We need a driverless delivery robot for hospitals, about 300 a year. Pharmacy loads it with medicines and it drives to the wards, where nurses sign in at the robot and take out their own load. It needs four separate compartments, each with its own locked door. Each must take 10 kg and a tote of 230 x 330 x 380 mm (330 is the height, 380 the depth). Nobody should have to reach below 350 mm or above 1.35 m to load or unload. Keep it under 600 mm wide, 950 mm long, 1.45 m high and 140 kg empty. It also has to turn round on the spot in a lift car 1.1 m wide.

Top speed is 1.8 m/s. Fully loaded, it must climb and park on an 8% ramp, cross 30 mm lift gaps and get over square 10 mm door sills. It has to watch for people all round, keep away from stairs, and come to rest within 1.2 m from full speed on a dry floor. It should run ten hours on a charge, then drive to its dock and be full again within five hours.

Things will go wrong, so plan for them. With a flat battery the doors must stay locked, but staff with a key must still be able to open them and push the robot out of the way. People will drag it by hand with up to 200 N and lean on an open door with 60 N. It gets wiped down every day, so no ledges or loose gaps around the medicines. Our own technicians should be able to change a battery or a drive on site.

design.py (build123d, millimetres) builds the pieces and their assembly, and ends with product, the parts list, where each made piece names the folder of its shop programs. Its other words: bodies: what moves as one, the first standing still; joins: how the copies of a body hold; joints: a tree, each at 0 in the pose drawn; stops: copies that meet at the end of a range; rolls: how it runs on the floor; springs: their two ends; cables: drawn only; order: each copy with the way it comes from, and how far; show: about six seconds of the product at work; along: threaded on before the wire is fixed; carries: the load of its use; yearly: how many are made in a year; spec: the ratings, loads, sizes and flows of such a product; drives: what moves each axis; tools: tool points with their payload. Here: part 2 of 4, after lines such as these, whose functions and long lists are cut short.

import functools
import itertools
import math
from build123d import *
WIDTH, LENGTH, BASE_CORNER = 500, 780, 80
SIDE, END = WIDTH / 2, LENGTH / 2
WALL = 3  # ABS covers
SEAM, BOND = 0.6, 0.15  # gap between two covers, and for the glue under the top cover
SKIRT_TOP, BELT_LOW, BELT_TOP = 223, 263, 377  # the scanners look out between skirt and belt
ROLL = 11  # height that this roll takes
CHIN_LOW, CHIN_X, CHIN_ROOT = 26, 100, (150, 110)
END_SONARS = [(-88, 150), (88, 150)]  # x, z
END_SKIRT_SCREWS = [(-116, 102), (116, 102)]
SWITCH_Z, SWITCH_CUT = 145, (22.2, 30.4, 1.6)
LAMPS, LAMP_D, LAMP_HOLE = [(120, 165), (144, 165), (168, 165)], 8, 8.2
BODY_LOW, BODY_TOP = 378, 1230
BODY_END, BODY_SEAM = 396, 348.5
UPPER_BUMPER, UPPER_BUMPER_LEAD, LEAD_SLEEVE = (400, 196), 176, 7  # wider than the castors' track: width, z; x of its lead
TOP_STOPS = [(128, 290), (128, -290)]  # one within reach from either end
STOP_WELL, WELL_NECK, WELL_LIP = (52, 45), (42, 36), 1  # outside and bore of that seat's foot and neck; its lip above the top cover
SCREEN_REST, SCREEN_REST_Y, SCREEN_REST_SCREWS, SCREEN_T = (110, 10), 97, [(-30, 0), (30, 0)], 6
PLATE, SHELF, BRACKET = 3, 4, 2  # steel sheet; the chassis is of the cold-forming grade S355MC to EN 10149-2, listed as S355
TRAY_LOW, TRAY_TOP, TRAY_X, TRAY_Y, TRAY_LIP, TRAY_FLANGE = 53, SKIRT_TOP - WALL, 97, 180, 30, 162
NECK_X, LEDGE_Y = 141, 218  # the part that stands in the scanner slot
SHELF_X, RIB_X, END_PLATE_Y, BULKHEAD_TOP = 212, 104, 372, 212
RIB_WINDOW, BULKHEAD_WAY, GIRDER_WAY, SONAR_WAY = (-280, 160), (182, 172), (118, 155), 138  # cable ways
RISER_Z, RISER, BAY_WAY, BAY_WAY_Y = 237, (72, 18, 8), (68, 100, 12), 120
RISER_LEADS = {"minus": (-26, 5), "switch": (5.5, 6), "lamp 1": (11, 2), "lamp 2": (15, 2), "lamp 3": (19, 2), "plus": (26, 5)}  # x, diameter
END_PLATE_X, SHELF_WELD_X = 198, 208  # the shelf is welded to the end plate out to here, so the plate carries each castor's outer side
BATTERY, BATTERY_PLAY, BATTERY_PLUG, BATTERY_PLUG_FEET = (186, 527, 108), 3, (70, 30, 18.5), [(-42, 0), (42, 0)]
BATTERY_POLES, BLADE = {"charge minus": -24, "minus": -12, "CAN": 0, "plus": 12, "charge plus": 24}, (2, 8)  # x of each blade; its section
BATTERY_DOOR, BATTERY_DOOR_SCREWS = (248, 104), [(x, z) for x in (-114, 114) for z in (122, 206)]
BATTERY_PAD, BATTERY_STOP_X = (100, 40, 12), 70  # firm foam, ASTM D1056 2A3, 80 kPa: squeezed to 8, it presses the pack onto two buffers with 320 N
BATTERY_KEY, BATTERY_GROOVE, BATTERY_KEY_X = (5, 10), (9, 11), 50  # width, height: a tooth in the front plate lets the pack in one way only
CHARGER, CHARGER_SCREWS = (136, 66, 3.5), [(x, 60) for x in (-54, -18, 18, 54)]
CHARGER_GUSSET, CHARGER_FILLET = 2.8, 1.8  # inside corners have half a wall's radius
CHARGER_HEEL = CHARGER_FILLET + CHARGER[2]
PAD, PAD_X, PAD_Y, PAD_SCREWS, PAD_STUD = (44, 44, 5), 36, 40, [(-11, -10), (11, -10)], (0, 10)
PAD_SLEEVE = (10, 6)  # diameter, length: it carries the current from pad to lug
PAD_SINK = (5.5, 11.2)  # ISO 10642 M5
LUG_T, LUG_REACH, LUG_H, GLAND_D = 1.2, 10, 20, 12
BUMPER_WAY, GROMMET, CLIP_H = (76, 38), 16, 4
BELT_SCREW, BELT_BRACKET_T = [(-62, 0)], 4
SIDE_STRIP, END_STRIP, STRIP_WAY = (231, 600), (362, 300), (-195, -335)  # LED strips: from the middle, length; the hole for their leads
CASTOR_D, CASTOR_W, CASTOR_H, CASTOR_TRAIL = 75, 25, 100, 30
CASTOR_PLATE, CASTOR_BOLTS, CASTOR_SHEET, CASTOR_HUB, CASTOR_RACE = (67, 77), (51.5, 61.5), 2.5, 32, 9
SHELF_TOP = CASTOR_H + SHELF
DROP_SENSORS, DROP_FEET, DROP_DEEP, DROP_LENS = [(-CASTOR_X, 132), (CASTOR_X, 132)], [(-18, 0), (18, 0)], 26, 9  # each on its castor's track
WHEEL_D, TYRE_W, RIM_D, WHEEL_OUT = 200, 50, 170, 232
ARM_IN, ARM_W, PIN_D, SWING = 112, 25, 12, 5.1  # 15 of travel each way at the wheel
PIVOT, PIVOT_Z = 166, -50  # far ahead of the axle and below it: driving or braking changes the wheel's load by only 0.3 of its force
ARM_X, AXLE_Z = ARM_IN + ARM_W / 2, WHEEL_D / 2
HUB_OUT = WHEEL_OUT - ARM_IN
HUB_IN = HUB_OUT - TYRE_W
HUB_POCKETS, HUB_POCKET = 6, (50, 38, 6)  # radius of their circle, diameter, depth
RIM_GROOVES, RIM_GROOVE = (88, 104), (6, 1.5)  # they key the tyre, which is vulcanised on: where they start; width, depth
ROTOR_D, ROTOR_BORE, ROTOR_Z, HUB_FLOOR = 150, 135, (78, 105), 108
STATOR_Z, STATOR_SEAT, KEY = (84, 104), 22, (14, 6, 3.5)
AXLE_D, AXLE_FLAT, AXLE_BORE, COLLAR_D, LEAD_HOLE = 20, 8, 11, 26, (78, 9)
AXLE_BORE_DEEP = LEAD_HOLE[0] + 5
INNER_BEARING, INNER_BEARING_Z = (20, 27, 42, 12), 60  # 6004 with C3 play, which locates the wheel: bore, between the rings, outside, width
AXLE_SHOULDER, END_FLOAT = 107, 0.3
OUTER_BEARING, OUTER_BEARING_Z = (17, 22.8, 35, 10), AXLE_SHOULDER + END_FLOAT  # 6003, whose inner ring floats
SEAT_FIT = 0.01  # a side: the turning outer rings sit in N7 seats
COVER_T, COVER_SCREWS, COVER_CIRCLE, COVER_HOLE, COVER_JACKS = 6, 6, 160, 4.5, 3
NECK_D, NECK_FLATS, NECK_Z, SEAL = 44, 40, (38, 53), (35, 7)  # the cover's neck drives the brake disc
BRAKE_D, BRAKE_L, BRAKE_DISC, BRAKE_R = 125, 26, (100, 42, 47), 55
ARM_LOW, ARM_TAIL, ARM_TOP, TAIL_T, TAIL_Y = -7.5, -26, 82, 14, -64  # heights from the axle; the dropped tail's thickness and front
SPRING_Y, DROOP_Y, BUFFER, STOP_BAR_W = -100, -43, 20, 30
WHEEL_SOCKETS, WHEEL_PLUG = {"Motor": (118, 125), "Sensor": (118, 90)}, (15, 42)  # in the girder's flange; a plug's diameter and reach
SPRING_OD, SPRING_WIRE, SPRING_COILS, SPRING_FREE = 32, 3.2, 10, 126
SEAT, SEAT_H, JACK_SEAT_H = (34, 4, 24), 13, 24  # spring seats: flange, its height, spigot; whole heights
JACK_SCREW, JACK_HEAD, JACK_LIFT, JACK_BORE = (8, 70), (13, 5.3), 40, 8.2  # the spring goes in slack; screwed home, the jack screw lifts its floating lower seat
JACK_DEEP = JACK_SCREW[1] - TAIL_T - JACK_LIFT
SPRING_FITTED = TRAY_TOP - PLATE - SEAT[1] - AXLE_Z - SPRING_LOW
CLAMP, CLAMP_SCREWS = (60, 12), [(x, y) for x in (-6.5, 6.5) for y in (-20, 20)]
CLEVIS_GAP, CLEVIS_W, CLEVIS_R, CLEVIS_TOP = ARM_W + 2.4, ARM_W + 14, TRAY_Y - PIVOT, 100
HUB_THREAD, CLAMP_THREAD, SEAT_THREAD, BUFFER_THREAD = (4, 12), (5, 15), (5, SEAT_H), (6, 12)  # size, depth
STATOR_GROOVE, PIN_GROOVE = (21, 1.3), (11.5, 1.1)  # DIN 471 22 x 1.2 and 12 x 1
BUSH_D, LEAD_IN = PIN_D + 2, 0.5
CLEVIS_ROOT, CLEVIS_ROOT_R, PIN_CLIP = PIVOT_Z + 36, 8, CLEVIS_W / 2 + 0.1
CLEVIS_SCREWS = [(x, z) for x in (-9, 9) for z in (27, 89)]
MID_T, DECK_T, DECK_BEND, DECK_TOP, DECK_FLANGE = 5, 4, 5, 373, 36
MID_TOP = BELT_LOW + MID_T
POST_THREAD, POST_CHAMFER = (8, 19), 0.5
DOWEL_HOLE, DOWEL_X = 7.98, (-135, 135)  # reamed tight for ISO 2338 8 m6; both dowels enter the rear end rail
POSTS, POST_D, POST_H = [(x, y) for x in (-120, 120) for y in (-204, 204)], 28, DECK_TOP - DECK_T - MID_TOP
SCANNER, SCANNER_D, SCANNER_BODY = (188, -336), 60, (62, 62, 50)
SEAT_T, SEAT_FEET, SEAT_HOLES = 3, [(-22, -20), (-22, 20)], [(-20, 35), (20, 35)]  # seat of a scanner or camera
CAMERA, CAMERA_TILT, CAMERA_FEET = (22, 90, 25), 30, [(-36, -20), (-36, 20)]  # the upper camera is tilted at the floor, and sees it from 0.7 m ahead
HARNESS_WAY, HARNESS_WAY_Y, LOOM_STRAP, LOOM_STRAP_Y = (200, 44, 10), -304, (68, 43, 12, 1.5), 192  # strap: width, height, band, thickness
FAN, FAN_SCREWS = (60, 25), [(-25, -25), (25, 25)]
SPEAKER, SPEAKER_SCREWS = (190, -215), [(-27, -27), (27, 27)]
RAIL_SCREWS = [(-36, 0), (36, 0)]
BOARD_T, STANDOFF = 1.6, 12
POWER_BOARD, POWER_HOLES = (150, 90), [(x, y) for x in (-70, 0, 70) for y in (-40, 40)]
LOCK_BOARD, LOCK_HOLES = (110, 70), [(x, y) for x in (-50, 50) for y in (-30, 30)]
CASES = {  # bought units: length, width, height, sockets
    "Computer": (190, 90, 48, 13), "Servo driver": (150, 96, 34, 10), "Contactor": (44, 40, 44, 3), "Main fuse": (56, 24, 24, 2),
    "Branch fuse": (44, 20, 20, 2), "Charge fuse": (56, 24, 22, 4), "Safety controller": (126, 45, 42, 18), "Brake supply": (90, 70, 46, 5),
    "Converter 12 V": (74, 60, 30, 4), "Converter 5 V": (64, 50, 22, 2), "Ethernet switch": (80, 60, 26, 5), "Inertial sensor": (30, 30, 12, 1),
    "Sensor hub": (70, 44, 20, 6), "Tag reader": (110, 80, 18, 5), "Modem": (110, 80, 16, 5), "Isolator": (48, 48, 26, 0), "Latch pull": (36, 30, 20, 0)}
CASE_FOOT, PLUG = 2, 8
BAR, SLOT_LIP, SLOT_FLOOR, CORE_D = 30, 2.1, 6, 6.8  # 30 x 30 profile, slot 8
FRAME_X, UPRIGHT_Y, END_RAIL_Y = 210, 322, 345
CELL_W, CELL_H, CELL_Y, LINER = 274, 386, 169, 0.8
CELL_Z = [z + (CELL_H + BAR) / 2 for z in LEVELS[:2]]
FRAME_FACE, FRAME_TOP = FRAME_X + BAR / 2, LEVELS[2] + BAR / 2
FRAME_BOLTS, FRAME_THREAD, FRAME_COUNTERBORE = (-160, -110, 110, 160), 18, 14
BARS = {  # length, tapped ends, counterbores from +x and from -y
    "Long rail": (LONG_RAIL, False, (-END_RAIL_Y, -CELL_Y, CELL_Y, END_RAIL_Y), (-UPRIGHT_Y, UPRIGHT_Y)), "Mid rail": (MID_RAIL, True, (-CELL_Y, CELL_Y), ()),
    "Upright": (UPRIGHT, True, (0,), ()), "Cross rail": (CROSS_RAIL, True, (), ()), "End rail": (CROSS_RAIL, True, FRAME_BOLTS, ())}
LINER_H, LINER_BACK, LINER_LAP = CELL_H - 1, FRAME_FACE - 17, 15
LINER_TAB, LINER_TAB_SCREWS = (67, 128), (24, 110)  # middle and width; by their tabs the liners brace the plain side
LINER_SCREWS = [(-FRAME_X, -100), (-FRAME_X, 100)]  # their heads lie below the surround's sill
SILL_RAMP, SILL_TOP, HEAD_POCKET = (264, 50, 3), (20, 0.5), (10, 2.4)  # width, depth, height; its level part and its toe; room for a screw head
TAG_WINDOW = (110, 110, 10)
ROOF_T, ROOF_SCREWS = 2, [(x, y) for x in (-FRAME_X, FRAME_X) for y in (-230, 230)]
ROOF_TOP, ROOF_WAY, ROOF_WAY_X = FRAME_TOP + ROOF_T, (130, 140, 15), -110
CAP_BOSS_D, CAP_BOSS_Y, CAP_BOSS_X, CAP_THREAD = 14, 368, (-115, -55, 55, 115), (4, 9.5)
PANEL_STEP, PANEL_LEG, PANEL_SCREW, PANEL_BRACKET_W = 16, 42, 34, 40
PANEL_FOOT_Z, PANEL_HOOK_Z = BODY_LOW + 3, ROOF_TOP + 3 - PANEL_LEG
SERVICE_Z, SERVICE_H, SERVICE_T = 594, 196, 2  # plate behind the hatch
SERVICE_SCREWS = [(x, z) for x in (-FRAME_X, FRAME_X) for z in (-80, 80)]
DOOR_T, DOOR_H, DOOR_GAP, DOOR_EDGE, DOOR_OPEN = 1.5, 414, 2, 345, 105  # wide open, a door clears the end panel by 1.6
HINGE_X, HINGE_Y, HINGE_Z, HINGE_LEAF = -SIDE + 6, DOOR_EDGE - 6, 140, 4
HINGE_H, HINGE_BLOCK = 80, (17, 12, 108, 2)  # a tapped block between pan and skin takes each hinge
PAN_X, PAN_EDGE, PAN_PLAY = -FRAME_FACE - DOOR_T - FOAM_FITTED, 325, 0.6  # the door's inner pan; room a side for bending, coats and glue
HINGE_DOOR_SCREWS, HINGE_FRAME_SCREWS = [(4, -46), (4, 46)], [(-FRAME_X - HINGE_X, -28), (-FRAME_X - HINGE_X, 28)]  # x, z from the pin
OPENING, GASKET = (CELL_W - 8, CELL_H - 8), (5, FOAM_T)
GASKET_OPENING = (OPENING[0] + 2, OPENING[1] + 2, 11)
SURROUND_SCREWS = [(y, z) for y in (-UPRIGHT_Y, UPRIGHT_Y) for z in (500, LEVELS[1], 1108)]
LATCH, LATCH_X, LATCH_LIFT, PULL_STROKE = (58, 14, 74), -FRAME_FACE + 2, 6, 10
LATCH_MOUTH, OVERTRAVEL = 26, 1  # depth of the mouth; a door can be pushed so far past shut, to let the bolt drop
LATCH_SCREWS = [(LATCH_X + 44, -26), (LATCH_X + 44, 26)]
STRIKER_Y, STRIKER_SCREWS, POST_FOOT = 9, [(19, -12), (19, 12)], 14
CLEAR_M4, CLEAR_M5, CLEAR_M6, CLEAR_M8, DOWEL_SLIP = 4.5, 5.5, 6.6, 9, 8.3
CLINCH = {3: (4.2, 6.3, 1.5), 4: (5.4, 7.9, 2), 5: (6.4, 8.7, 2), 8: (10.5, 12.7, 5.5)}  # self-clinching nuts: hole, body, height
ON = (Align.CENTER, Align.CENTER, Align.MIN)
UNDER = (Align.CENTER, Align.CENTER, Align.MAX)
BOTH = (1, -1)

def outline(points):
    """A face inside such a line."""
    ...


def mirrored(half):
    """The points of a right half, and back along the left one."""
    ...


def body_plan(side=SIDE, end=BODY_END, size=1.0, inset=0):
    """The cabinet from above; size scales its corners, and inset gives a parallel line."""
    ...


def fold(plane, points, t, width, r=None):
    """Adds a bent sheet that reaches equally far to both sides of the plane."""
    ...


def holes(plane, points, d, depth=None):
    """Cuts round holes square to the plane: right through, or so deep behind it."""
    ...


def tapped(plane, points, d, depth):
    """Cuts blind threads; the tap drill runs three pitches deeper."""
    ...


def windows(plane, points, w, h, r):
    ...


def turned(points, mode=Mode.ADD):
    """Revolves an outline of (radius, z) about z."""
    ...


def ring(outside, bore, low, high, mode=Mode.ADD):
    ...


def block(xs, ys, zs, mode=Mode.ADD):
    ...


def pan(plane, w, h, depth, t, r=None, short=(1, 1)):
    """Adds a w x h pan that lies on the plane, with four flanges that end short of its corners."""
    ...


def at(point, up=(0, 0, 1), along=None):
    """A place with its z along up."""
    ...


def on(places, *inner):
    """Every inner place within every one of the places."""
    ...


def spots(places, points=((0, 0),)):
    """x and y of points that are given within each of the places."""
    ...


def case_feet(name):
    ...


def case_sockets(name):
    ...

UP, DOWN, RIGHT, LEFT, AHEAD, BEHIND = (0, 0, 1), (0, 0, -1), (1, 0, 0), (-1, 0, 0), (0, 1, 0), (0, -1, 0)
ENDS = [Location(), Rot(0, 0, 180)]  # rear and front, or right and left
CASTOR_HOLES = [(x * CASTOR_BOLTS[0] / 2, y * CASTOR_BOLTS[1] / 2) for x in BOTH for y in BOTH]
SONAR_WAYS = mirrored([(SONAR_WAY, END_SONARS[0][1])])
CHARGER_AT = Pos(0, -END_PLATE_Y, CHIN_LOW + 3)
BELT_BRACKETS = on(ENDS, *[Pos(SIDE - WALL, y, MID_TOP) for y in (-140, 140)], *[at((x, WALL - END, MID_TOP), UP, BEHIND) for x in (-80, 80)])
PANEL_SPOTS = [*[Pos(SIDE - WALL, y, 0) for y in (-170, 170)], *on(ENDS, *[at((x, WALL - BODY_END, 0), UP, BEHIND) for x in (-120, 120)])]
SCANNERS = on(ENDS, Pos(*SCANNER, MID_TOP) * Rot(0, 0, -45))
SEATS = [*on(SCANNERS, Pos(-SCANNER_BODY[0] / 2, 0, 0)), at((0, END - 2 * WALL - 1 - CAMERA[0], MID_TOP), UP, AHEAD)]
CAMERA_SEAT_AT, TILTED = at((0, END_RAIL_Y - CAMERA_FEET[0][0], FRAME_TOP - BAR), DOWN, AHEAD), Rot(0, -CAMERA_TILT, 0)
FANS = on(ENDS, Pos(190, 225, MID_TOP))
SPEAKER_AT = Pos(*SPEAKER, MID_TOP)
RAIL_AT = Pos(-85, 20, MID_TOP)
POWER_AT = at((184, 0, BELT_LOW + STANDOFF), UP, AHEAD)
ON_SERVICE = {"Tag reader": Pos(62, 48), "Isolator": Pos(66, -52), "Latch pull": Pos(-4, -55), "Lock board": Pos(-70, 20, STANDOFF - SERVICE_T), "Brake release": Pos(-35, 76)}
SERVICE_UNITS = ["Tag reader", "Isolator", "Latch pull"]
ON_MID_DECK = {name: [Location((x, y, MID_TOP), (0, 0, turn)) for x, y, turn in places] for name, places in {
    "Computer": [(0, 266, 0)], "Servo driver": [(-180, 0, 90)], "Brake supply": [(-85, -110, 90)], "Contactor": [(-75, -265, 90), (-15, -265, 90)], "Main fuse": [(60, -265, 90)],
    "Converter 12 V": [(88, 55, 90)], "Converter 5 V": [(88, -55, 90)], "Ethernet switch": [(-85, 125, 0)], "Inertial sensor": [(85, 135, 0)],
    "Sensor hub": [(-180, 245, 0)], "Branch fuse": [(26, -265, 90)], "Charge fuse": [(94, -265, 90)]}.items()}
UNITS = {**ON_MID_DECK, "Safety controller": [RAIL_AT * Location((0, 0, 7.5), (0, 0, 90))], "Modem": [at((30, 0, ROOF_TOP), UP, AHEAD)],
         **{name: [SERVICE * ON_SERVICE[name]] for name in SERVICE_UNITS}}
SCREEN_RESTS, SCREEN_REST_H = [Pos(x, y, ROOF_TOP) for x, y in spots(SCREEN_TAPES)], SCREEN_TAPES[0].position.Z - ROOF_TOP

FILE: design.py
def make_rib():
    near = -TRAY_Y - SHELF
    with BuildPart() as rib:
        with BuildSketch(Plane.YZ):
            add(outline([(-END_PLATE_Y, SHELF_TOP), (near - 6, SHELF_TOP), (near, SHELF_TOP + 6), (near, BULKHEAD_TOP), (-END_PLATE_Y, BULKHEAD_TOP)]))
        extrude(amount=PLATE / 2, both=True)
        windows(Plane.YZ, [RIB_WINDOW], 130, 64, 20)
    return rib.part


def end_plate():
    with BuildPart() as plate:  # drawn at the rear
        with BuildSketch(Plane.XZ.offset(END_PLATE_Y)):
            add(outline(mirrored([(CHIN_X - 12, CHIN_LOW + 1, 5), (CHIN_ROOT[0] - 20, CASTOR_H, 10), (SHELF_WELD_X, CASTOR_H, 3), (END_PLATE_X, TRAY_TOP, 5)])))
        extrude(amount=PLATE)
        holes(Plane.XZ, END_SKIRT_SCREWS, CLINCH[4][0])
        holes(Plane.XZ, [(x + u, z) for x, z in DROP_SENSORS for u, _ in DROP_FEET], 3)  # M3
        holes(Plane.XZ, [BUMPER_WAY], 10)
        holes(Plane.XZ, [(-UPPER_BUMPER_LEAD, UPPER_BUMPER[1])], GROMMET)
    return plate.part


def make_rear_plate():
    with BuildPart() as plate:
        add(end_plate())
        holes(Plane.XZ, CHARGER_SCREWS, CLEAR_M5)
        holes(Plane.XZ, [*END_SONARS, *LAMPS], GROMMET)
        windows(Plane.XZ, [(0, SWITCH_Z)], 34, 42, 5)
    return plate.part


def make_front_plate():
    x = BATTERY[0] / 2 + BATTERY_PLAY
    with BuildPart() as plate:
        add(end_plate())
        holes(Plane.XZ, BATTERY_DOOR_SCREWS, CLINCH[5][0])
        holes(Plane.XZ, SONAR_WAYS, GROMMET)
        with BuildSketch(Plane.XZ):  # the battery's way in
            add(outline(mirrored([(x, SHELF_TOP, BATTERY_PLAY), (x, BELT_LOW)])))
            with Locations((-BATTERY_KEY_X, SHELF_TOP)):
                RectangleRounded(BATTERY_KEY[0], 2 * BATTERY_KEY[1], 1, mode=Mode.SUBTRACT)
        extrude(amount=END, mode=Mode.SUBTRACT)
    return plate.part


def make_neck_end():
    near, top = -TRAY_Y - 2 * SHELF - 0.5, BELT_LOW - SHELF
    with BuildPart() as end:  # shuts the cables and the battery off from the scanner slot
        fold(Plane.XY.offset((TRAY_TOP + top) / 2), [(-NECK_X, near), (-NECK_X, -LEDGE_Y), (NECK_X, -LEDGE_Y), (NECK_X, near)], BRACKET, top - TRAY_TOP)
    return end.part


def make_neck_plate():
    with BuildPart() as plate:
        block((NECK_X - PLATE, NECK_X), (-TRAY_Y, TRAY_Y), (TRAY_TOP, BELT_LOW))
    return plate.part


def make_stop_bar():
    with BuildPart() as bar:  # the arms' lower buffers land on its ends
        with BuildSketch():
            RectangleRounded(2 * ARM_X + BUFFER, STOP_BAR_W, 5)
        extrude(amount=-SHELF)
    return bar.part


def make_battery_door():
    with BuildPart() as door:
        with BuildSketch(Plane.XZ.offset(END_PLATE_Y + PLATE)), Locations((0, sum(z for _, z in BATTERY_DOOR_SCREWS) / 4)):
            RectangleRounded(*BATTERY_DOOR, 5)
        extrude(amount=PLATE)
        holes(Plane.XZ, BATTERY_DOOR_SCREWS, CLEAR_M5)
    return door.part


def make_battery_pad():
    return flat_unit(*BATTERY_PAD)


def make_charging_block():
    w, l, wall = CHARGER
    rise, draft = CHARGER_SCREWS[0][1] - CHARGER_AT.position.Z, 0.6
    root = wall + (rise - wall - 4.6) * math.tan(math.radians(draft))  # one wall thick under the nuts
    top, bay = rise + 9, (w - 3 * CHARGER_GUSSET) / 2
    with BuildPart() as charger:  # the dock's tongue slides under the rear bumper
        with BuildSketch():
            RectangleRounded(w, 2 * l, 1.2)
        extrude(amount=top, taper=draft)
        with BuildSketch(Plane.YZ):
            add(outline([(0, 0, CHARGER_HEEL), (l + 1, 0), (l + 1, wall + 2), (2 * wall, top), (0, top)]))
        extrude(amount=w, both=True, mode=Mode.INTERSECT)
        with BuildPart(mode=Mode.SUBTRACT) as bays:  # between three gussets; the middle one parts the two poles
            with BuildSketch(Plane.XY.offset(wall)), Locations((0, root + l / 2)), GridLocations(bay + CHARGER_GUSSET, 0, 2, 1):
                Rectangle(bay, l)
            extrude(amount=top, taper=-draft)
            fillet(bays.edges(), CHARGER_FILLET)
        holes(Plane.XZ, [(x, rise) for x, _ in CHARGER_SCREWS], CLEAR_M5)
        for points, d in ((PAD_SCREWS, CLEAR_M5), ([PAD_STUD], PAD_SLEEVE[0] + 1)):
            holes(Plane.XY, [(side * PAD_X + x, PAD_Y + y) for side in BOTH for x, y in points], d)
    return charger.part


def make_charging_pad():
    with BuildPart() as pad:
        with BuildSketch():
            RectangleRounded(*PAD[:2], 5)
        extrude(amount=PAD[2])
        with Locations(*[at((x, y, 0), DOWN) for x, y in (*PAD_SCREWS, PAD_STUD)]):
            CounterSinkHole(PAD_SINK[0] / 2, PAD_SINK[1] / 2, counter_sink_angle=90)
    return pad.part


def make_pad_sleeve():
    with BuildPart() as sleeve:
        ring(PAD_SLEEVE[0], CLEAR_M5, 0, PAD_SLEEVE[1])
    return sleeve.part


# ---- Drive wheels and their suspension
def axle_profile():
    """Outside of the axle, from its tip to its inner end."""
    tip, collar, seat, r = OUTER_BEARING_Z + OUTER_BEARING[3] - 0.5, INNER_BEARING_Z + INNER_BEARING[3], STATOR_SEAT / 2 - 0.01, AXLE_D / 2
    journal = OUTER_BEARING[0] / 2 - 0.006  # g6; the other journal is k5
    return [(journal - 0.6, tip), (journal, tip - 0.6), (journal, AXLE_SHOULDER), (seat - 0.3, AXLE_SHOULDER), (seat, AXLE_SHOULDER - 0.3),
            (seat, STATOR_Z[0]), (COLLAR_D / 2, STATOR_Z[0]), (COLLAR_D / 2, collar), (r + 0.003, collar), (r + 0.003, INNER_BEARING_Z),
            (r - 0.02, INNER_BEARING_Z - 1), (r - 0.02, 2), (r - 1, 0)]


def make_axle():
    profile, deep = axle_profile(), AXLE_BORE_DEEP
    with BuildPart() as axle:
        turned([(0, profile[0][1]), *profile, (AXLE_BORE / 2, 0), (AXLE_BORE / 2, deep), (0, deep + 0.3 * AXLE_BORE)])
        ring(COLLAR_D, STATOR_GROOVE[0], STATOR_Z[1], STATOR_Z[1] + STATOR_GROOVE[1], Mode.SUBTRACT)
        block((AXLE_FLAT, AXLE_D), (-AXLE_D, AXLE_D), (0, ARM_W), Mode.SUBTRACT)
        holes(Plane.YZ, [(0, LEAD_HOLE[0])], LEAD_HOLE[1], COLLAR_D)  # the leads enter the bore
        with BuildSketch(Plane.YZ.offset(STATOR_SEAT / 2 - KEY[2])), Locations((0, sum(STATOR_Z) / 2)):
            SlotOverall(KEY[0], KEY[1], rotation=90)  # DIN 6885 A 6 x 6 x 14
        extrude(amount=KEY[1], mode=Mode.SUBTRACT)
    return axle.part


def hub_bore():
    """Inside of the hub, from its mouth down."""
    r, seat, floor = ROTOR_D / 2, OUTER_BEARING[2] / 2 - SEAT_FIT, OUTER_BEARING_Z + OUTER_BEARING[3]
    return [(r + 0.5, HUB_IN), (r, HUB_IN + 0.5), (r, ROTOR_Z[1]), (r - 5, ROTOR_Z[1]), (r - 5, HUB_FLOOR), (seat + 0.5, HUB_FLOOR),
            (seat, HUB_FLOOR + 0.5), (seat, floor), (seat - 3.5, floor), (seat - 3.5, HUB_OUT - 2)]


def hub_rim():
    r = RIM_D / 2
    return [(r - 0.5, HUB_IN), (r, HUB_IN + 0.5), (r, HUB_OUT - 1), (r - 1, HUB_OUT)]


def make_hub():
    bore = hub_bore()
    with BuildPart() as hub:
        turned([*bore, (0, bore[-1][1]), (0, HUB_OUT), *hub_rim()[::-1]])
        for z in RIM_GROOVES:
            ring(WHEEL_D, RIM_D - 2 * RIM_GROOVE[1], z, z + RIM_GROOVE[0], Mode.SUBTRACT)
        holes(Plane.XY.offset(HUB_OUT), circle_points(HUB_POCKET[0], HUB_POCKETS), *HUB_POCKET[1:])
        tapped(Plane(at((0, 0, HUB_IN), DOWN)), circle_points(COVER_CIRCLE / 2, COVER_SCREWS), *HUB_THREAD)
    return hub.part


def circle_points(r, count):
    return [(r * math.cos(k * math.tau / count), r * math.sin(k * math.tau / count)) for k in range(count)]


def cover_profiles():
    """The hub cover from its neck: outside and inside; and from its spigot: outside and inside."""
    top, back, neck, seat = INNER_BEARING_Z + INNER_BEARING[3], HUB_IN - COVER_T, NECK_D / 2, INNER_BEARING[2] / 2 - SEAT_FIT
    rim, spigot, way, seal = RIM_D / 2 - 1, ROTOR_D / 2 - 0.02, 15, SEAL[0] / 2
    return ([(neck - 1, NECK_Z[0]), (neck, NECK_Z[0] + 1), (neck, NECK_Z[1]), (neck + 6, NECK_Z[1] + 3), (neck + 6, back), (rim - 0.5, back), (rim, back + 0.5)],
            [(seal + 0.5, NECK_Z[0]), (seal, NECK_Z[0] + 1), (seal, NECK_Z[0] + SEAL[1] + 0.5), (way, NECK_Z[0] + SEAL[1] + 0.5)],
            [(spigot - 0.5, top), (spigot, top - 0.5), (spigot, HUB_IN), (rim, HUB_IN)],
            [(seat + 0.5, top), (seat, top - 0.5), (seat, INNER_BEARING_Z), (way, INNER_BEARING_Z)])


def jack_points():
    """Three screws in these threads let the hub down against the magnets' pull, and lift it again; guide studs in its own threads keep it centred."""
    return circle_points(COVER_CIRCLE / 2, 2 * COVER_SCREWS)[1::2 * COVER_SCREWS // COVER_JACKS]


def make_hub_cover():
    neck, seal, spigot, seat = cover_profiles()
    with BuildPart() as cover:
        turned([*neck, *spigot[::-1], *seat, *seal[::-1]])
        for side in BOTH:
            block((side * NECK_FLATS / 2, side * NECK_D), (-NECK_D, NECK_D), (NECK_Z[0], NECK_Z[1] - 0.5), Mode.SUBTRACT)
        holes(Plane.XY, circle_points(COVER_CIRCLE / 2, COVER_SCREWS), COVER_HOLE)
        holes(Plane.XY, jack_points(), HUB_THREAD[0])
    return cover.part


def make_tyre():
    with BuildPart() as tyre:
        turned([*hub_rim(), (RIM_D / 2, HUB_OUT), (WHEEL_D / 2, HUB_OUT - 1, 9), (WHEEL_D / 2, HUB_IN + 1, 9), (RIM_D / 2, HUB_IN)])
        for z in RIM_GROOVES:
            ring(RIM_D + 2, RIM_D - 2 * RIM_GROOVE[1], z, z + RIM_GROOVE[0])
    return tyre.part


def arm_outline():
    tail, nose, sole, low, high = SPRING_Y - 12, PIVOT + 16, ARM_TAIL - TAIL_T, PIVOT_Z - 16, PIVOT_Z + 16
    with BuildSketch() as side:
        add(outline([(tail, sole, 3), (TAIL_Y, sole, 8), (TAIL_Y, ARM_LOW, 8.5), (BRAKE_R + 14, ARM_LOW, 20), (PIVOT - 14, low, 20), (nose, low, 15), (nose, high, 15),
                     (PIVOT - 16, high, 20), (16, ARM_TOP, 8), (-16, ARM_TOP, 8), (TAIL_Y - 14, 10, 20), (TAIL_Y - 14, ARM_TAIL, 8.5), (tail, ARM_TAIL, 3)]))
        with Locations((0, -AXLE_D / 2)):
            SlotCenterToCenter(AXLE_D, AXLE_D, rotation=90, mode=Mode.SUBTRACT)  # the axle's bed
    return side.sketch


def make_swing_arm():
    with BuildPart() as arm:
        with BuildSketch(Plane.YZ):
            add(arm_outline())
        extrude(amount=ARM_W / 2, both=True)
        with Locations(*[at((side * ARM_W / 2, PIVOT, PIVOT_Z), (side, 0, 0)) for side in BOTH]):
            CounterSinkHole(BUSH_D / 2, BUSH_D / 2 + LEAD_IN, ARM_W, 90)  # H7 for the bushes
        holes(Plane.YZ, circle_points(BRAKE_R, 4)[:3], CLEAR_M5)
        holes(Plane.XY, [(0, SPRING_Y)], JACK_SCREW[0])  # M8
        under = Plane(at((0, 0, ARM_LOW), DOWN, LEFT))
        tapped(under, CLAMP_SCREWS, *CLAMP_THREAD)
        tapped(under, [(0, DROOP_Y)], *BUFFER_THREAD)
        tapped(Plane.XY.offset(ARM_TOP), [(0, 0)], *BUFFER_THREAD)
    return arm.part


def make_axle_clamp():
    with BuildPart() as clamp:  # bears on the axle's flat, 0.5 clear of the arm
        Box(ARM_W, *CLAMP, align=UNDER)
        holes(Plane.XY, CLAMP_SCREWS, CLEAR_M5)
    return clamp.part


def clevis_outline():
    r, back, low = CLEVIS_R, PIVOT - CLEVIS_R, PIVOT_Z - CLEVIS_R
    return outline([(back, low, r - 1), (TRAY_Y, low, r - 1), (TRAY_Y, CLEVIS_TOP), (PIVOT, CLEVIS_TOP, 3), (PIVOT, 18, 9), (back, 0, 9)])


def make_clevis():
    with BuildPart() as clevis:
        with BuildSketch(Plane.YZ):
            add(clevis_outline())
        extrude(amount=CLEVIS_W / 2, both=True)
        windows(Plane.XZ, [(0, CLEVIS_ROOT - CLEVIS_TOP / 2)], CLEVIS_GAP, CLEVIS_TOP, CLEVIS_ROOT_R)
        with Locations(*[at((side * CLEVIS_W / 2, PIVOT, PIVOT_Z), (side, 0, 0)) for side in BOTH]):
            CounterSinkHole(PIN_D / 2, PIN_D / 2 + LEAD_IN, CLEVIS_W, 90)
        holes(Plane.XZ, CLEVIS_SCREWS, 6)  # M6
    return clevis.part


def pin_profile():
    r, ear = PIN_D / 2 - 0.015, CLEVIS_W / 2  # f7
    return [(r - 0.6, -ear - 3), (r, -ear - 2.4), (r, ear), (r + 2.5, ear), (r + 2.5, ear + 3)]


def make_pivot_pin():
    profile = pin_profile()
    with BuildPart() as pin:
        turned([(0, profile[0][1]), *profile, (0, profile[-1][1])])
        ring(2 * PIN_D, PIN_GROOVE[0], -PIN_CLIP - PIN_GROOVE[1], -PIN_CLIP, Mode.SUBTRACT)
    return pin.part


def seat_profile(high):
    flange, step, spigot = SEAT
    return [(spigot / 2 - 3, high), (spigot / 2, step + 5), (spigot / 2, step), (flange / 2, step), (flange / 2, 0)]


def make_spring_seat():
    with BuildPart() as seat:  # it stays on the girder
        turned([(0, SEAT_H), *seat_profile(SEAT_H), (0, 0)])
        Hole(SEAT_THREAD[0] / 2)
    return seat.part


def make_jack_seat():
    with BuildPart() as seat:  # the jack screw's tip turns in its bore
        turned([(0, JACK_SEAT_H), *seat_profile(JACK_SEAT_H), (JACK_BORE / 2, 0), (JACK_BORE / 2, JACK_DEEP), (0, JACK_DEEP)])
    return seat.part


def make_spring():
    with BuildPart() as spring:
        ring(SPRING_OD, SPRING_OD - 2 * SPRING_WIRE, 0, SPRING_FITTED)
    return spring.part


# ---- Decks
def make_mid_deck():
    with BuildPart() as deck:  # ceiling of the scanner slot; it carries the electronics
        with BuildSketch(Plane.XY.offset(BELT_LOW)):
            RectangleRounded(WIDTH - 2 * ROLL, LENGTH - 2 * ROLL, BASE_CORNER - ROLL)
            with Locations(*spots([*FANS, SPEAKER_AT])):  # air and sound
                for x, length in ((-20, 34), (-10, 50), (0, 54), (10, 50), (20, 34)):
                    with Locations((x, 0)):
                        SlotOverall(length, 5, rotation=90, mode=Mode.SUBTRACT)
        extrude(amount=MID_T)
        windows(Plane.XY, spots(ENDS, [(0, BAY_WAY_Y)]), *BAY_WAY)
        holes(Plane.XY, spots(SCANNERS), SCANNER_D + 1)
        holes(Plane.XY, spots(ENDS, [STRIP_WAY]), GROMMET)
        holes(Plane.XY, POSTS, CLEAR_M8)
        holes(Plane.XY, spots(BELT_BRACKETS, BELT_SCREW), 5)
        holes(Plane.XY, spots([POWER_AT], POWER_HOLES), CLINCH[3][0])
        holes(Plane.XY, [*[p for name, places in ON_MID_DECK.items() for p in spots(places, case_feet(name))], *spots(SEATS, SEAT_FEET),
                         *spots(FANS, FAN_SCREWS), *spots([SPEAKER_AT], SPEAKER_SCREWS), *spots([RAIL_AT], RAIL_SCREWS)], 4)  # M4
    return deck.part


def make_post():
    with BuildPart() as post:
        Cylinder(POST_D / 2, POST_H, align=ON)
        chamfer(post.edges().filter_by(GeomType.CIRCLE), POST_CHAMFER)
        for end in (at((0, 0, 0), DOWN), at((0, 0, POST_H))):
            tapped(Plane(end), [(0, 0)], *POST_THREAD)
    return post.part


def make_deck():
    with BuildPart() as deck:
        pan(Plane(at((0, 0, DECK_TOP), DOWN)), 2 * (SIDE - WALL - PANEL_STEP), 2 * (BODY_END - WALL - PANEL_STEP), DECK_FLANGE, DECK_T, DECK_BEND, (40, 40))
        with BuildSketch():
            RectangleRounded(WIDTH - 2 * WALL - 2, LENGTH - 2 * WALL - 2, BASE_CORNER - WALL - 1)
        extrude(amount=BELT_TOP, mode=Mode.INTERSECT)
        windows(Plane.XY, [(0, 0)], 280, 260, 30)
        windows(Plane.XY, [(0, HARNESS_WAY_Y)], *HARNESS_WAY)
        windows(Plane.XY, spots(ENDS, [(side * (LOOM_STRAP[0] / 2 + 1), LOOM_STRAP_Y) for side in BOTH]), 5, LOOM_STRAP[2] + 5, 2)
        holes(Plane.XY, POSTS, CLEAR_M8)
        holes(Plane.XY, spots(ENDS, [(x, END_RAIL_Y) for x in FRAME_BOLTS]), CLINCH[8][0])
        holes(Plane.XY, [(x, -END_RAIL_Y) for x in DOWEL_X], DOWEL_HOLE)
        holes(Plane.XZ, [(x, PANEL_FOOT_Z - PANEL_SCREW) for x, _ in spots(PANEL_SPOTS[2:4])], CLINCH[4][0])
        holes(Plane.YZ.offset(SIDE), [(y, PANEL_FOOT_Z - PANEL_SCREW) for _, y in spots(PANEL_SPOTS[:2])], CLINCH[4][0], SIDE)
    return deck.part


def make_sensor_seat():
    with BuildPart() as seat:
        fold(Plane.XZ, [(SEAT_FEET[0][0] - 10, 0), (0, 0), (0, SEAT_HOLES[0][1] + 12)], SEAT_T, 58, DECK_BEND)
        holes(Plane.XY, SEAT_FEET, 5)
        holes(Plane.YZ, SEAT_HOLES, 5)  # play to level the sensor
    return seat.part


def make_camera_seat():
    tip = (TILTED * Pos(0, 0, SEAT_HOLES[0][1] + 12)).position
    with BuildPart() as seat:
        fold(Plane.XZ, [(CAMERA_FEET[0][0] - 10, 0), (0, 0), (tip.X, tip.Z)], SEAT_T, 58, DECK_BEND)
        holes(Plane.XY.offset(SEAT_T), CAMERA_FEET, 5, SEAT_T)
        holes(Plane(TILTED * Plane.YZ.location), SEAT_HOLES, 5, SEAT_T)
    return seat.part


def bare_board(size, screws):
    with BuildPart() as board:
        with BuildSketch():
            RectangleRounded(*size, 2)
        extrude(amount=BOARD_T)
        holes(Plane.XY, screws, 3.2)
    return board.part


def make_power_board():
    return bare_board(POWER_BOARD, POWER_HOLES)


def make_lock_board():
    return bare_board(LOCK_BOARD, LOCK_HOLES)


# ---- Cabinet frame and cells
def profile_points():
    """Outline of the 30 x 30 profile with four 8 mm slots."""
    face, lip = BAR / 2, BAR / 2 - SLOT_LIP
    half = [(face, 1 - face), (face, -4.1), (lip, -4.1), (lip, -8.25), (10.3, -8.25), (SLOT_FLOOR, -4.2)]
    side = [*half, *[(x, -y) for x, y in half[::-1]]]
    return [(x * c - y * s, x * s + y * c) for c, s in ((1, 0), (0, 1), (-1, 0), (0, -1)) for x, y in side]


def profile_voids():
    return [[(sx * x, sy * y) for x, y in ((10, 10), (13.2, 10), (13.2, 13.2), (10, 13.2))] for sx in BOTH for sy in BOTH]


def profile_bar(length, threaded, across, upright):
    """A length of profile along z, with tapped ends, and with counterbores from +x and from -y for the screws that join it."""
    with BuildPart() as bar:
        with BuildSketch():
            add(outline(profile_points()))
            add([outline(void) for void in profile_voids()], mode=Mode.SUBTRACT)
            Circle(CORE_D / 2, mode=Mode.SUBTRACT)
        extrude(amount=length / 2, both=True)
        for side in BOTH * threaded:
            holes(Plane(at((0, 0, side * length / 2), (0, 0, side))), [(0, 0)], 8, FRAME_THREAD)
        for mouth in [*[at((BAR / 2, 0, z), RIGHT) for z in across], *[at((0, -BAR / 2, z), BEHIND) for z in upright]]:
            with Locations(mouth):
                CounterBoreHole(CLEAR_M8 / 2, FRAME_COUNTERBORE / 2, BAR / 2 - SLOT_FLOOR, BAR)
    return bar.part


def make_long_rail():
    return profile_bar(*BARS["Long rail"])


def make_mid_rail():
    return profile_bar(*BARS["Mid rail"])


def make_upright():
    return profile_bar(*BARS["Upright"])


def make_cross_rail():
    return profile_bar(*BARS["Cross rail"])


def make_end_rail():
    with BuildPart() as rail:
        add(profile_bar(*BARS["End rail"]))
        holes(Plane.YZ, [(0, z) for z in DOWEL_X], DOWEL_SLIP)  # for the deck's dowels
    return rail.part


def make_roof_plate():
    with BuildPart() as roof:
        with BuildSketch(Plane.XY.offset(FRAME_TOP)):
            add(body_plan(SIDE - 12, BODY_END - 12, 0.9))
            with Locations(*on(PANEL_SPOTS, Pos(BRACKET / 2 - PANEL_STEP, 0))):
                RectangleRounded(BRACKET + 0.8, PANEL_BRACKET_W + 4, 1, mode=Mode.SUBTRACT)  # the panels hook in here
        extrude(amount=ROOF_T)
        windows(Plane.XY, [(ROOF_WAY_X, 0)], *ROOF_WAY)
        holes(Plane.XY, TOP_STOPS, STOP_WELL[1])
        holes(Plane.XY, [*ROOF_SCREWS, *spots(ENDS, [(x, CAP_BOSS_Y) for x in CAP_BOSS_X]), *spots(SCREEN_RESTS, SCREEN_REST_SCREWS)], 5)
        holes(Plane.XY, spots(UNITS["Modem"], case_feet("Modem")), CLINCH[4][0])
    return roof.part


def make_service_plate():
    with BuildPart() as plate:
        with BuildSketch():
            RectangleRounded(2 * FRAME_X + 20, SERVICE_H, 6)
        extrude(amount=-SERVICE_T)
        holes(Plane.XY, SERVICE_SCREWS, 5)
        holes(Plane.XY, [p for name in SERVICE_UNITS for p in spots([ON_SERVICE[name]], case_feet(name))], CLINCH[4][0])
        holes(Plane.XY, spots([ON_SERVICE["Lock board"]], LOCK_HOLES), CLINCH[3][0])
        windows(Plane.XY, spots([ON_SERVICE["Brake release"]]), SWITCH_CUT[1], SWITCH_CUT[0], SWITCH_CUT[2])
    return plate.part

def liner_half(gap):
    """Floor and one side; turned over, roof and other side. Its tab reaches over the gap to a rail's slot."""
    y, z, back = CELL_W / 2, LINER_H / 2, LINER_BACK + LINER_LAP
    slot = -z - gap - BAR / 2
    with BuildPart() as half:
        fold(Plane.YZ.offset((back - FRAME_FACE) / 2), [(LINER - y, LINER_LAP - z), (LINER - y, -z), (y, -z), (y, z - 2 * LINER)], LINER, back + FRAME_FACE)
        fold(Plane.XZ.offset(-LINER_TAB[0]), [(back - 1, -z), (FRAME_FACE, -z), (FRAME_FACE, slot - 9)], LINER, LINER_TAB[1])
        holes(Plane.YZ, [(u, slot) for u in LINER_TAB_SCREWS], CLEAR_M5)
    return half.part


def make_lower_liner_half():
    with BuildPart() as half:  # lies on three rails
        add(liner_half(0))
        holes(Plane.XY, LINER_SCREWS, 5)
    return half.part


def make_upper_liner_half():
    return liner_half(CELL_H - LINER_H)


def make_liner_back():
    with BuildPart() as back:
        pan(Plane.YZ.offset(LINER_BACK), CELL_W - 2 * LINER, LINER_H - 2 * LINER, LINER_LAP, LINER, short=(LINER_LAP, 1))
        windows(Plane.YZ, [(0, 0)], *TAG_WINDOW)  # the tag antenna reads through it
    return back.part


def make_antenna_pane():
    w, h, r = TAG_WINDOW
    with BuildPart() as pane:  # fills that window, flush with the liner
        with BuildSketch(Plane.YZ.offset(LINER_BACK)):
            RectangleRounded(w - 1, h - 1, r - 0.5)
        extrude(amount=LINER)
    return pane.part


def make_sill_ramp():
    (width, deep, high), (level, toe), front = SILL_RAMP, SILL_TOP, 0.5 - FRAME_FACE
    with BuildPart() as ramp:  # leads a cloth over the surround's sill, and covers the heads of the liner's screws
        with BuildSketch(Plane.XZ):
            add(outline([(front, 0), (front + deep, 0), (front + deep, toe), (front + level, high), (front, high)]))
        extrude(amount=width / 2, both=True)
        holes(Plane(at((0, 0, 0), DOWN)), LINER_SCREWS, *HEAD_POCKET)
    return ramp.part


def make_latch_post():
    h, x = CELL_H / 2, LATCH_X + LATCH[0] / 2
    with BuildPart() as post:
        fold(Plane.YZ.offset(x), [(POST_FOOT + 9, h), (-BRACKET / 2, h), (-BRACKET / 2, -h), (POST_FOOT + 9, -h)], BRACKET, LATCH[0])
        windows(Plane.XY, [(-FRAME_X, POST_FOOT)], CLEAR_M4 + 3, CLEAR_M4, 2)  # the latches are set 1.5 in or out
        holes(Plane.XZ, LATCH_SCREWS, 4.5)
    return post.part


# ---- Doors
def make_door_surround():
    sill, head = CELL_Z[0] - DOOR_H / 2 - DOOR_GAP - DOOR_T, CELL_Z[1] + DOOR_H / 2 + DOOR_GAP + DOOR_T
    with BuildPart() as surround:
        fold(Plane.XZ, [(DOOR_T - SIDE, BODY_LOW), (DOOR_T - SIDE, sill), (-FRAME_FACE, sill), (-FRAME_FACE, head), (DOOR_T - SIDE, head),
                        (DOOR_T - SIDE, BODY_TOP - SEAM)], DOOR_T, 2 * (BODY_SEAM - SEAM))
        windows(Plane.YZ, [(side * CELL_Y, z) for side in BOTH for z in CELL_Z], *OPENING, 10)
        windows(Plane.YZ, [(0, z) for z in CELL_Z], 53, 44, 3)  # strikers
        windows(Plane.YZ, [(side * BODY_SEAM, z + way * HINGE_Z) for side in BOTH for way in BOTH for z in CELL_Z], 27, HINGE_H + 4, 2)  # hinges
        holes(Plane.YZ, SURROUND_SCREWS, 5)
    return surround.part


def make_door_skin():
    edge, top, bend, deep = DOOR_GAP / 2, DOOR_H / 2, 2 * DOOR_T, 17 - SIDE
    with BuildPart() as skin:
        block((-SIDE, DOOR_T - SIDE), (edge + bend, DOOR_EDGE), (bend - top, top - bend))
        fold(Plane.XY, [(-SIDE, edge + bend + 1), (-SIDE, edge), (deep, edge)], DOOR_T, DOOR_H - 2 * bend - 1)
        for side in BOTH:
            low = edge + bend + 0.5
            fold(Plane.XZ.offset(-(low + HINGE_Y - 4) / 2), [(-SIDE, side * (top - bend - 1)), (-SIDE, side * top), (deep, side * top)], -side * DOOR_T, HINGE_Y - 4 - low)
    return skin.part


def make_door_pan():
    edge = DOOR_GAP / 2 + DOOR_T + BOND
    with BuildPart() as inner:  # bonded into the skin
        pan(Plane(at((PAN_X, (edge + PAN_EDGE) / 2, 0), LEFT)), PAN_EDGE - edge, DOOR_H - 2 * (DOOR_T + PAN_PLAY), 17, DOOR_T)
        holes(Plane.YZ, STRIKER_SCREWS, CLINCH[3][0])
        holes(Plane.XZ.offset(-CELL_Y), [(HINGE_X + x, side * HINGE_Z + z) for side in BOTH for x, z in HINGE_DOOR_SCREWS], CLEAR_M4, CELL_W)
    return inner.part


def make_hinge_block():
    w, t, length, r = HINGE_BLOCK
    with BuildPart() as bar:
        with BuildSketch():
            RectangleRounded(w, t, r)
        extrude(amount=length / 2, both=True)
        holes(Plane.XZ, [(0, z) for _, z in HINGE_DOOR_SCREWS], 4)  # M4
    return bar.part


def make_door_gasket():
    with BuildPart() as gasket:  # extra-soft EPDM foam, ASTM D1056 2A0, 12 kPa as fitted: 78 N in all, 40 N on the latch
        with BuildSketch(Plane.YZ.offset(PAN_X)), Locations((CELL_Y, 0)):
            RectangleRounded(*GASKET_OPENING)
            offset(amount=GASKET[0])
            RectangleRounded(*GASKET_OPENING, mode=Mode.SUBTRACT)
        extrude(amount=GASKET[1])
    return gasket.part


def make_striker():
    root, nose = STRIKER_Y + 2 * BRACKET + 1, LATCH_X + LATCH_MOUTH - OVERTRAVEL
    with BuildPart() as striker:  # its ramp lifts the latch bolt, which drops into the notch
        fold(Plane.XY, [(PAN_X, root + 1), (PAN_X, STRIKER_Y), (nose, STRIKER_Y)], BRACKET, 16)
        block((PAN_X, PAN_X + BRACKET), (root, STRIKER_SCREWS[0][0] + 6), (-18, 18))
        holes(Plane.YZ, STRIKER_SCREWS, 3.4)
        with BuildSketch(Plane.XZ):
            add(outline([(LATCH_X + 4, 3), (LATCH_X + 11.2, 3), (LATCH_X + 11.2, 9), (LATCH_X + 4, 9)]))
            add(outline([(nose - 14, 9), (nose + 2, 1), (nose + 2, 9)]))
        extrude(amount=-root, mode=Mode.SUBTRACT)
    return striker.part


# ---- Bought units
def make_castor_plate():
    with BuildPart() as plate:
        with BuildSketch():
            RectangleRounded(*CASTOR_PLATE, 6)
        extrude(amount=-CASTOR_SHEET)
        holes(Plane.XY, CASTOR_HOLES, 8.2)
        under = -2 * CASTOR_SHEET - CASTOR_RACE - 0.1  # upper ball race, and the king pin riveted under the fork
        turned([(0, -CASTOR_SHEET), (18, -CASTOR_SHEET), (23, -6.9), (5, -6.9), (5, under), (7.4, under), (4.8, under - 2.4), (0, under - 2.4)])
    return plate.part


def make_castor_fork():
    top, axle, half = -CASTOR_SHEET - CASTOR_RACE, CASTOR_D / 2 - CASTOR_H, CASTOR_HUB / 2 + CASTOR_SHEET
    with BuildPart() as fork:
        fold(Plane.YZ, [(half, -CASTOR_H), (half, top), (-half, top), (-half, -CASTOR_H)], CASTOR_SHEET, 2 * CASTOR_D, r=4)
        with BuildSketch(Plane.XZ):
            add(outline([(25, 0), (-25, 0), (-25, top - 4), (-CASTOR_TRAIL - 13, axle - 10, 9), (-CASTOR_TRAIL + 6, axle - 10, 10), (25, top - CASTOR_RACE)]))
        extrude(amount=CASTOR_D, both=True, mode=Mode.INTERSECT)
        turned([(0, top), (25, top), (23, top + CASTOR_RACE / 2), (0, top + CASTOR_RACE / 2)])  # lower ball race
        holes(Plane.XY, [(0, 0)], 10.2, 20)
        with BuildSketch(Plane.XZ), Locations((-CASTOR_TRAIL, axle)):
            Circle(4)
        extrude(amount=half + 6, both=True)
        with BuildSketch(Plane.XZ.offset(half), Plane.XZ.offset(-half - 5)), Locations((-CASTOR_TRAIL, axle)):
            RegularPolygon(6.5, 6, major_radius=False)
        extrude(amount=5)
    return fork.part


def make_castor_wheel():
    r, w = CASTOR_D / 2, CASTOR_W / 2
    half = [(4.1, CASTOR_HUB / 2 - 0.2), (9, CASTOR_HUB / 2 - 0.2), (9, 5), (r - 13, 5), (r - 13, w - 1), (r - 9, w - 1), (r - 9, w), (r, w, 4)]
    with BuildPart() as wheel:
        turned([*half, *[(p[0], -p[1], *p[2:]) for p in half[::-1]]])
    return wheel.part


def make_motor_stator():
    low, high, teeth = ROTOR_Z[0] + 2, ROTOR_Z[1] - 2, 27
    with BuildPart() as stator:
        turned([(STATOR_SEAT / 2, STATOR_Z[0]), (42, STATOR_Z[0]), (42, low), (49, low), (49, high), (42, high), (42, STATOR_Z[0] + 6),
                (20, STATOR_Z[0] + 6), (20, STATOR_Z[1]), (STATOR_SEAT / 2, STATOR_Z[1])])
        ring(ROTOR_BORE - 1.2, ROTOR_BORE - 7, low, high)  # pole shoes
        with Locations((0, 0, (low + high) / 2)), PolarLocations(56.2, teeth):
            Box(16, 10, high - low + 6)  # wound teeth
        block((0, STATOR_SEAT / 2 + 2.8), (-KEY[1] / 2, KEY[1] / 2), STATOR_Z, Mode.SUBTRACT)
    return stator.part


def make_motor_rotor():
    with BuildPart() as rotor:  # steel ring with 30 magnets
        ring(ROTOR_D - 0.05, ROTOR_BORE, *ROTOR_Z)
        with Locations((0, 0, sum(ROTOR_Z) / 2)), PolarLocations(ROTOR_BORE / 2, 30):
            Box(6, 1.5, TYRE_W, mode=Mode.SUBTRACT)
    return rotor.part


def plain_ring(outside, bore, high):
    with BuildPart() as part:
        ring(outside, bore, 0, high)
    return part.part


def make_encoder_ring():
    return plain_ring(66, 50, 2)


def make_encoder_reader():
    with BuildPart() as reader:
        block((-12, 12), (22, 38), (INNER_BEARING_Z + INNER_BEARING[3] + 2.6, STATOR_Z[0]))
    return reader.part


def make_shaft_seal():
    with BuildPart() as seal:
        r, lip, w = SEAL[0] / 2, AXLE_D / 2 - 0.02, SEAL[1]
        turned([(r, 0), (r, w), (r - 2, w), (r - 2, 2), (lip + 3, 2), (lip + 3, w - 1), (lip, w - 1), (lip, w - 2), (lip + 1, 0)])
    return seal.part


def make_brake_body():
    with BuildPart() as body:
        ring(BRAKE_D, NECK_D + 11, ARM_W, ARM_W + BRAKE_L)
        ring(BRAKE_DISC[0] + 2, NECK_D, BRAKE_DISC[1] - 0.15, BRAKE_DISC[2] + 0.15, Mode.SUBTRACT)
        ring(BRAKE_D + 2, BRAKE_D - 4, *BRAKE_DISC[1:], Mode.SUBTRACT)
        holes(Plane(at((0, 0, ARM_W), DOWN)), circle_points(BRAKE_R, 4), 5, 13)
    return body.part


def make_brake_disc():
    with BuildPart() as disc:
        ring(NECK_D + 9, AXLE_D, NECK_Z[0] + 1, NECK_Z[1] - 1)
        ring(BRAKE_DISC[0], AXLE_D, *BRAKE_DISC[1:])
        with BuildSketch():
            Circle(NECK_D / 2 + 0.03)
            Rectangle(NECK_FLATS + 0.06, 2 * NECK_D, mode=Mode.INTERSECT)
        extrude(amount=NECK_Z[1], mode=Mode.SUBTRACT)
    return disc.part


def make_axle_boot():
    with BuildPart() as boot:  # slit, so that it comes off the leads; their plugs pass the bearing's bore
        Cylinder(AXLE_BORE / 2 + 0.1, 8, align=ON)
        Cylinder(8, 10, align=UNDER)
        block((-20, 0), (-7, 7), (-10, -1))
    return boot.part


def make_wheel_socket():
    r, bore = GROMMET / 2, WHEEL_PLUG[0] / 2 - 2
    with BuildPart() as socket:
        turned([(0, 2), (r + 2.5, 2), (r + 2.5, 0), (r - 0.1, 0), (r - 0.1, -PLATE - 0.2), (r + 0.5, -PLATE - 0.2), (r - 0.5, -14), (bore, -14), (bore, -4), (0, -4)])
        block((bore - 1, bore + 1), (-1, 1), (-14, -4))  # key
    return socket.part


def make_wheel_plug():
    r, reach = WHEEL_PLUG[0] / 2, WHEEL_PLUG[1]
    with BuildPart() as plug:
        turned([(0, -4), (r - 2.5, -4), (r - 2, -4.5), (r - 2, -14), (r, -14), (r, -reach, 0.5), (0, -reach)])
        block((r - 3, r), (-1, 1), (-14, -4), Mode.SUBTRACT)
    return plug.part


def make_lead_sleeve():
    r, length = LEAD_HOLE[1] / 2, (COLLAR_D - AXLE_BORE) / 2 + 1
    with BuildPart() as sleeve:
        turned([(r - 1, 1), (r + 0.75, 1), (r + 0.75, 0), (r - 0.02, 0), (r - 0.02, -length), (r - 1, -length)])
    return sleeve.part


def make_key():
    with BuildPart() as key:
        with BuildSketch():
            SlotOverall(*KEY[:2])
        extrude(amount=KEY[1])
    return key.part


def make_circlip(groove, t, wide, lug):
    with BuildPart() as clip:
        with BuildSketch():
            Circle(groove / 2 + wide)
            Rectangle(10, groove / 2 + lug, align=(Align.CENTER, Align.MAX))
            Circle(groove / 2, mode=Mode.SUBTRACT)
            Rectangle(3.4, groove, align=(Align.CENTER, Align.MAX), mode=Mode.SUBTRACT)
        extrude(amount=t)
    return clip.part


def make_bush():
    with BuildPart() as bush:
        r = PIN_D / 2
        turned([(r, 1), (r + 4, 1), (r + 4, 0), (r + 1, 0), (r + 1, -10.4), (r + 0.8, -11), (r, -11)])
    return bush.part


def make_buffer():
    with BuildPart() as buffer:
        Cylinder(BUFFER / 2, BUFFER, align=ON)
        Cylinder(3, 10, align=UNDER)
    return buffer.part


def make_grommet(panel):
    r = GROMMET / 2
    with BuildPart() as grommet:
        turned([(r - 3, 2), (r + 2.5, 2, 1.5), (r + 2.5, 0), (r, 0), (r, -panel), (r + 0.9, -panel), (r - 0.5, -panel - 3), (r - 3, -panel - 3)])
    return grommet.part


def make_edge_trim(size, panel, leads=()):
    """Lines a window; with leads (x, diameter), it fills the window and grips each of them."""
    w, h, r = size
    with BuildPart() as trim:
        for more, top, thick in ((2, 1.5, 1.5), (0, 0, panel), (0.8, -panel, 1.5)):
            with BuildSketch(Plane.XY.offset(top)):
                RectangleRounded(w + 2 * more, h + 2 * more, r + more)
            extrude(amount=-thick)
        for x, d in leads:
            holes(Plane.XY, [(x, 0)], d)
        if not leads:
            windows(Plane.XY, [(0, 0)], w - 4, h - 4, r - 2)
    return trim.part


def make_cable_gland():
    with BuildPart() as gland:
        turned([(0, -8), (GLAND_D / 2, -8), (GLAND_D / 2, 13), (7.2, 13), (7.2, 21, 4), (0, 21)])
        for z, high in ((0, 4), (5.5, 8)):
            with BuildSketch(Plane.XY.offset(z)):
                RegularPolygon(7.5, 6, major_radius=False)
            extrude(amount=high)
        holes(Plane.XY, [(0, 0)], RISER_LEADS["plus"][1])
    return gland.part


def make_gland_nut():
    with BuildPart() as nut:
        with BuildSketch(Plane.XY.offset(-SHELF)):
            RegularPolygon(7.5, 6, major_radius=False)
            Circle(GLAND_D / 2, mode=Mode.SUBTRACT)
        extrude(amount=-2.8)
    return nut.part


def make_cable_lug():
    with BuildPart() as lug:
        with BuildSketch(), Locations((0, LUG_REACH / 2 - 1)):
            SlotCenterToCenter(LUG_REACH - 2, 10, rotation=90)
        extrude(amount=LUG_T)
        with Locations((0, LUG_REACH)):
            Cylinder(2.75, LUG_H, align=ON)
        holes(Plane.XY, [(0, 0)], 5.3)
    return lug.part


def make_cable_clip():
    with BuildPart() as clip:  # the cable runs along y
        Box(14, 14, 1.5, align=ON)
        Box(6, 8, CLIP_H + 2.8, align=ON)
        holes(Plane.XZ, [(0, CLIP_H)], 3.2)
        block((-1, 1), (-5, 5), (CLIP_H, 2 * CLIP_H), Mode.SUBTRACT)
    return clip.part


def make_loom_strap():
    w, h, band, t = LOOM_STRAP
    with BuildPart() as strap:  # through two slots of the deck
        with BuildSketch(Plane.XZ), Locations((0, t - h / 2)):
            RectangleRounded(w, h, t)
            Rectangle(w - 2 * t, h - 2 * t, mode=Mode.SUBTRACT)
        extrude(amount=band / 2, both=True)
    return strap.part


def make_battery():
    w, l, h = BATTERY
    with BuildPart() as battery:
        with BuildSketch(Plane.XZ):
            RectangleRounded(w, h, 4)
        extrude(amount=-l)
        chamfer(battery.faces().sort_by(Axis.Y)[0].edges(), 2)
        block((-29, 29), (0, 14), (-11, 11), Mode.SUBTRACT)  # socket for power, charge and CAN
        with Locations(*[(x, 0) for x in BATTERY_POLES.values()]):
            Box(BLADE[0], 48, BLADE[1] + 2, mode=Mode.SUBTRACT)
        block((-50, 50), (l - 24, l), (6, 44), Mode.SUBTRACT)  # sunk handle
        block((-50, 50), (l - 6, l), (32, 44))
        windows(Plane.XZ, [(BATTERY_KEY_X, -h / 2)], BATTERY_GROOVE[0], 2 * BATTERY_GROOVE[1], 1)  # for the key
    return battery.part


def make_battery_contact():
    (t, w), top, back, tip = BLADE, -BATTERY_PLUG[1] / 2, (BUFFER - BLADE[1]) / 2, BUFFER + 22
    with BuildPart() as blade:
        with BuildSketch(Plane.YZ):
            add(outline([(top, back), (w / 2, back), (w / 2, tip, 2), (-w / 2, tip, 2), (-w / 2, back + w), (top, back + w)]))
        extrude(amount=t / 2, both=True)
    return blade.part


def make_battery_plug():
    (w, h, deep), blade = BATTERY_PLUG, make_battery_contact()
    with BuildPart() as plug:
        Box(w - 14, h - 10, BUFFER + 12, align=ON)
        chamfer(plug.edges().group_by(Axis.Z)[-1], 3)
        Box(w, h, deep, align=ON)
        Box(w + 28, h, CASE_FOOT, align=ON)
        holes(Plane.XY, BATTERY_PLUG_FEET, CLEAR_M4)
        with Locations(*[(x, 0) for x in BATTERY_POLES.values()]):
            add(blade, mode=Mode.SUBTRACT)
    return plug.part


def cased_unit(name, fins=0):
    """A bought unit in a case with two feet, and a row of plugs on top."""
    l, w, h, count = CASES[name]
    with BuildPart() as unit:
        with BuildSketch():
            RectangleRounded(l, w, 3)
        extrude(amount=h)
        if fins:
            with Locations((0, w / 3, h), (0, -w / 3, h)), GridLocations(l / (fins + 1), 0, fins, 1):
                Box(l / (fins + 1) / 2, w / 2 - 8, 16, mode=Mode.SUBTRACT)
        if count:
            with Locations(*case_sockets(name)):
                Box(min(l / count - 2, 14), 14, PLUG, align=ON)
        if name == "Safety controller":  # claws for a 35 mm rail, EN 60715
            block((-22, 22), (-w / 2, w / 2), (-3.5, 0))
            block((-17.5, 17.5), (-w, w), (-1, 0), Mode.SUBTRACT)
            block((-15.5, 15.5), (-w, w), (-4, 0), Mode.SUBTRACT)
        else:
            Box(l + 24, min(w - 8, 40), CASE_FOOT, align=ON)
            holes(Plane.XY, case_feet(name), 4.5)
    return unit.part


def make_isolator_body():
    with BuildPart() as body:
        add(cased_unit("Isolator"))
        top = CASES["Isolator"][2]
        turned([(0, top - 8.1), (8.1, top - 8.1), (8.1, top - 4.9), (6.1, top - 4.9), (6.1, top), (0, top)], Mode.SUBTRACT)
    return body.part


def make_isolator_knob():
    top = CASES["Isolator"][2]
    with BuildPart() as knob:
        turned([(0, top - 8), (8, top - 8), (8, top - 5), (6, top - 5), (6, top + 0.1), (19, top + 0.1), (19, top + 5, 2), (0, top + 5)])
        block((-4, 4), (-17, 17), (top + 4, top + 18))
    return knob.part


def make_latch_pull():
    with BuildPart() as body:
        add(cased_unit("Latch pull"))
        top, stop = CASES["Latch pull"][2], 6 + PULL_STROKE
        turned([(0, 3), (8.1, 3), (8.1, stop), (5.1, stop), (5.1, top), (0, top)], Mode.SUBTRACT)
    return body.part


def make_pull_knob():
    top = CASES["Latch pull"][2]
    with BuildPart() as knob:
        turned([(0, 3), (8, 3), (8, 6), (5, 6), (5, top + 14), (14, top + 14, 1), (14, top + 20, 3), (0, top + 20)])
    return knob.part


def make_mounting_rail():
    with BuildPart() as rail:  # EN 60715 TH 35-7.5
        fold(Plane.YZ, [(-17.5, 6.5), (-13.5, 6.5), (-13.5, 0), (13.5, 0), (13.5, 6.5), (17.5, 6.5)], 1, 88, r=0.8)
        holes(Plane.XY, RAIL_SCREWS, 4.5)
    return rail.part


def make_scanner():
    r, low = SCANNER_D / 2, SKIRT_TOP + 3 - MID_TOP
    with BuildPart() as scanner:  # hangs head down into the slot
        with BuildSketch():
            RectangleRounded(*SCANNER_BODY[:2], 6)
        extrude(amount=SCANNER_BODY[2])
        turned([(0, 0), (r, 0), (r, -12), (r - 2, low, 4), (0, low)])
        block((-8, 8), (-8, 8), (SCANNER_BODY[2], SCANNER_BODY[2] + PLUG))
        holes(Plane(at((-SCANNER_BODY[0] / 2, 0, 0), LEFT, BEHIND)), SEAT_HOLES, 4, 9)
    return scanner.part


def make_depth_camera():
    z = SEAT_HOLES[0][1]
    with BuildPart() as camera:
        with BuildSketch(Plane.YZ), Locations((0, z)):
            SlotOverall(*CAMERA[1:])
        extrude(amount=CAMERA[0])
        holes(Plane.YZ.offset(CAMERA[0]), [(y, z) for y in (-32, -17, 4, 32)], 10, 1)
        holes(Plane(at((0, 0, 0), LEFT, BEHIND)), SEAT_HOLES, 4, 9)
    return camera.part
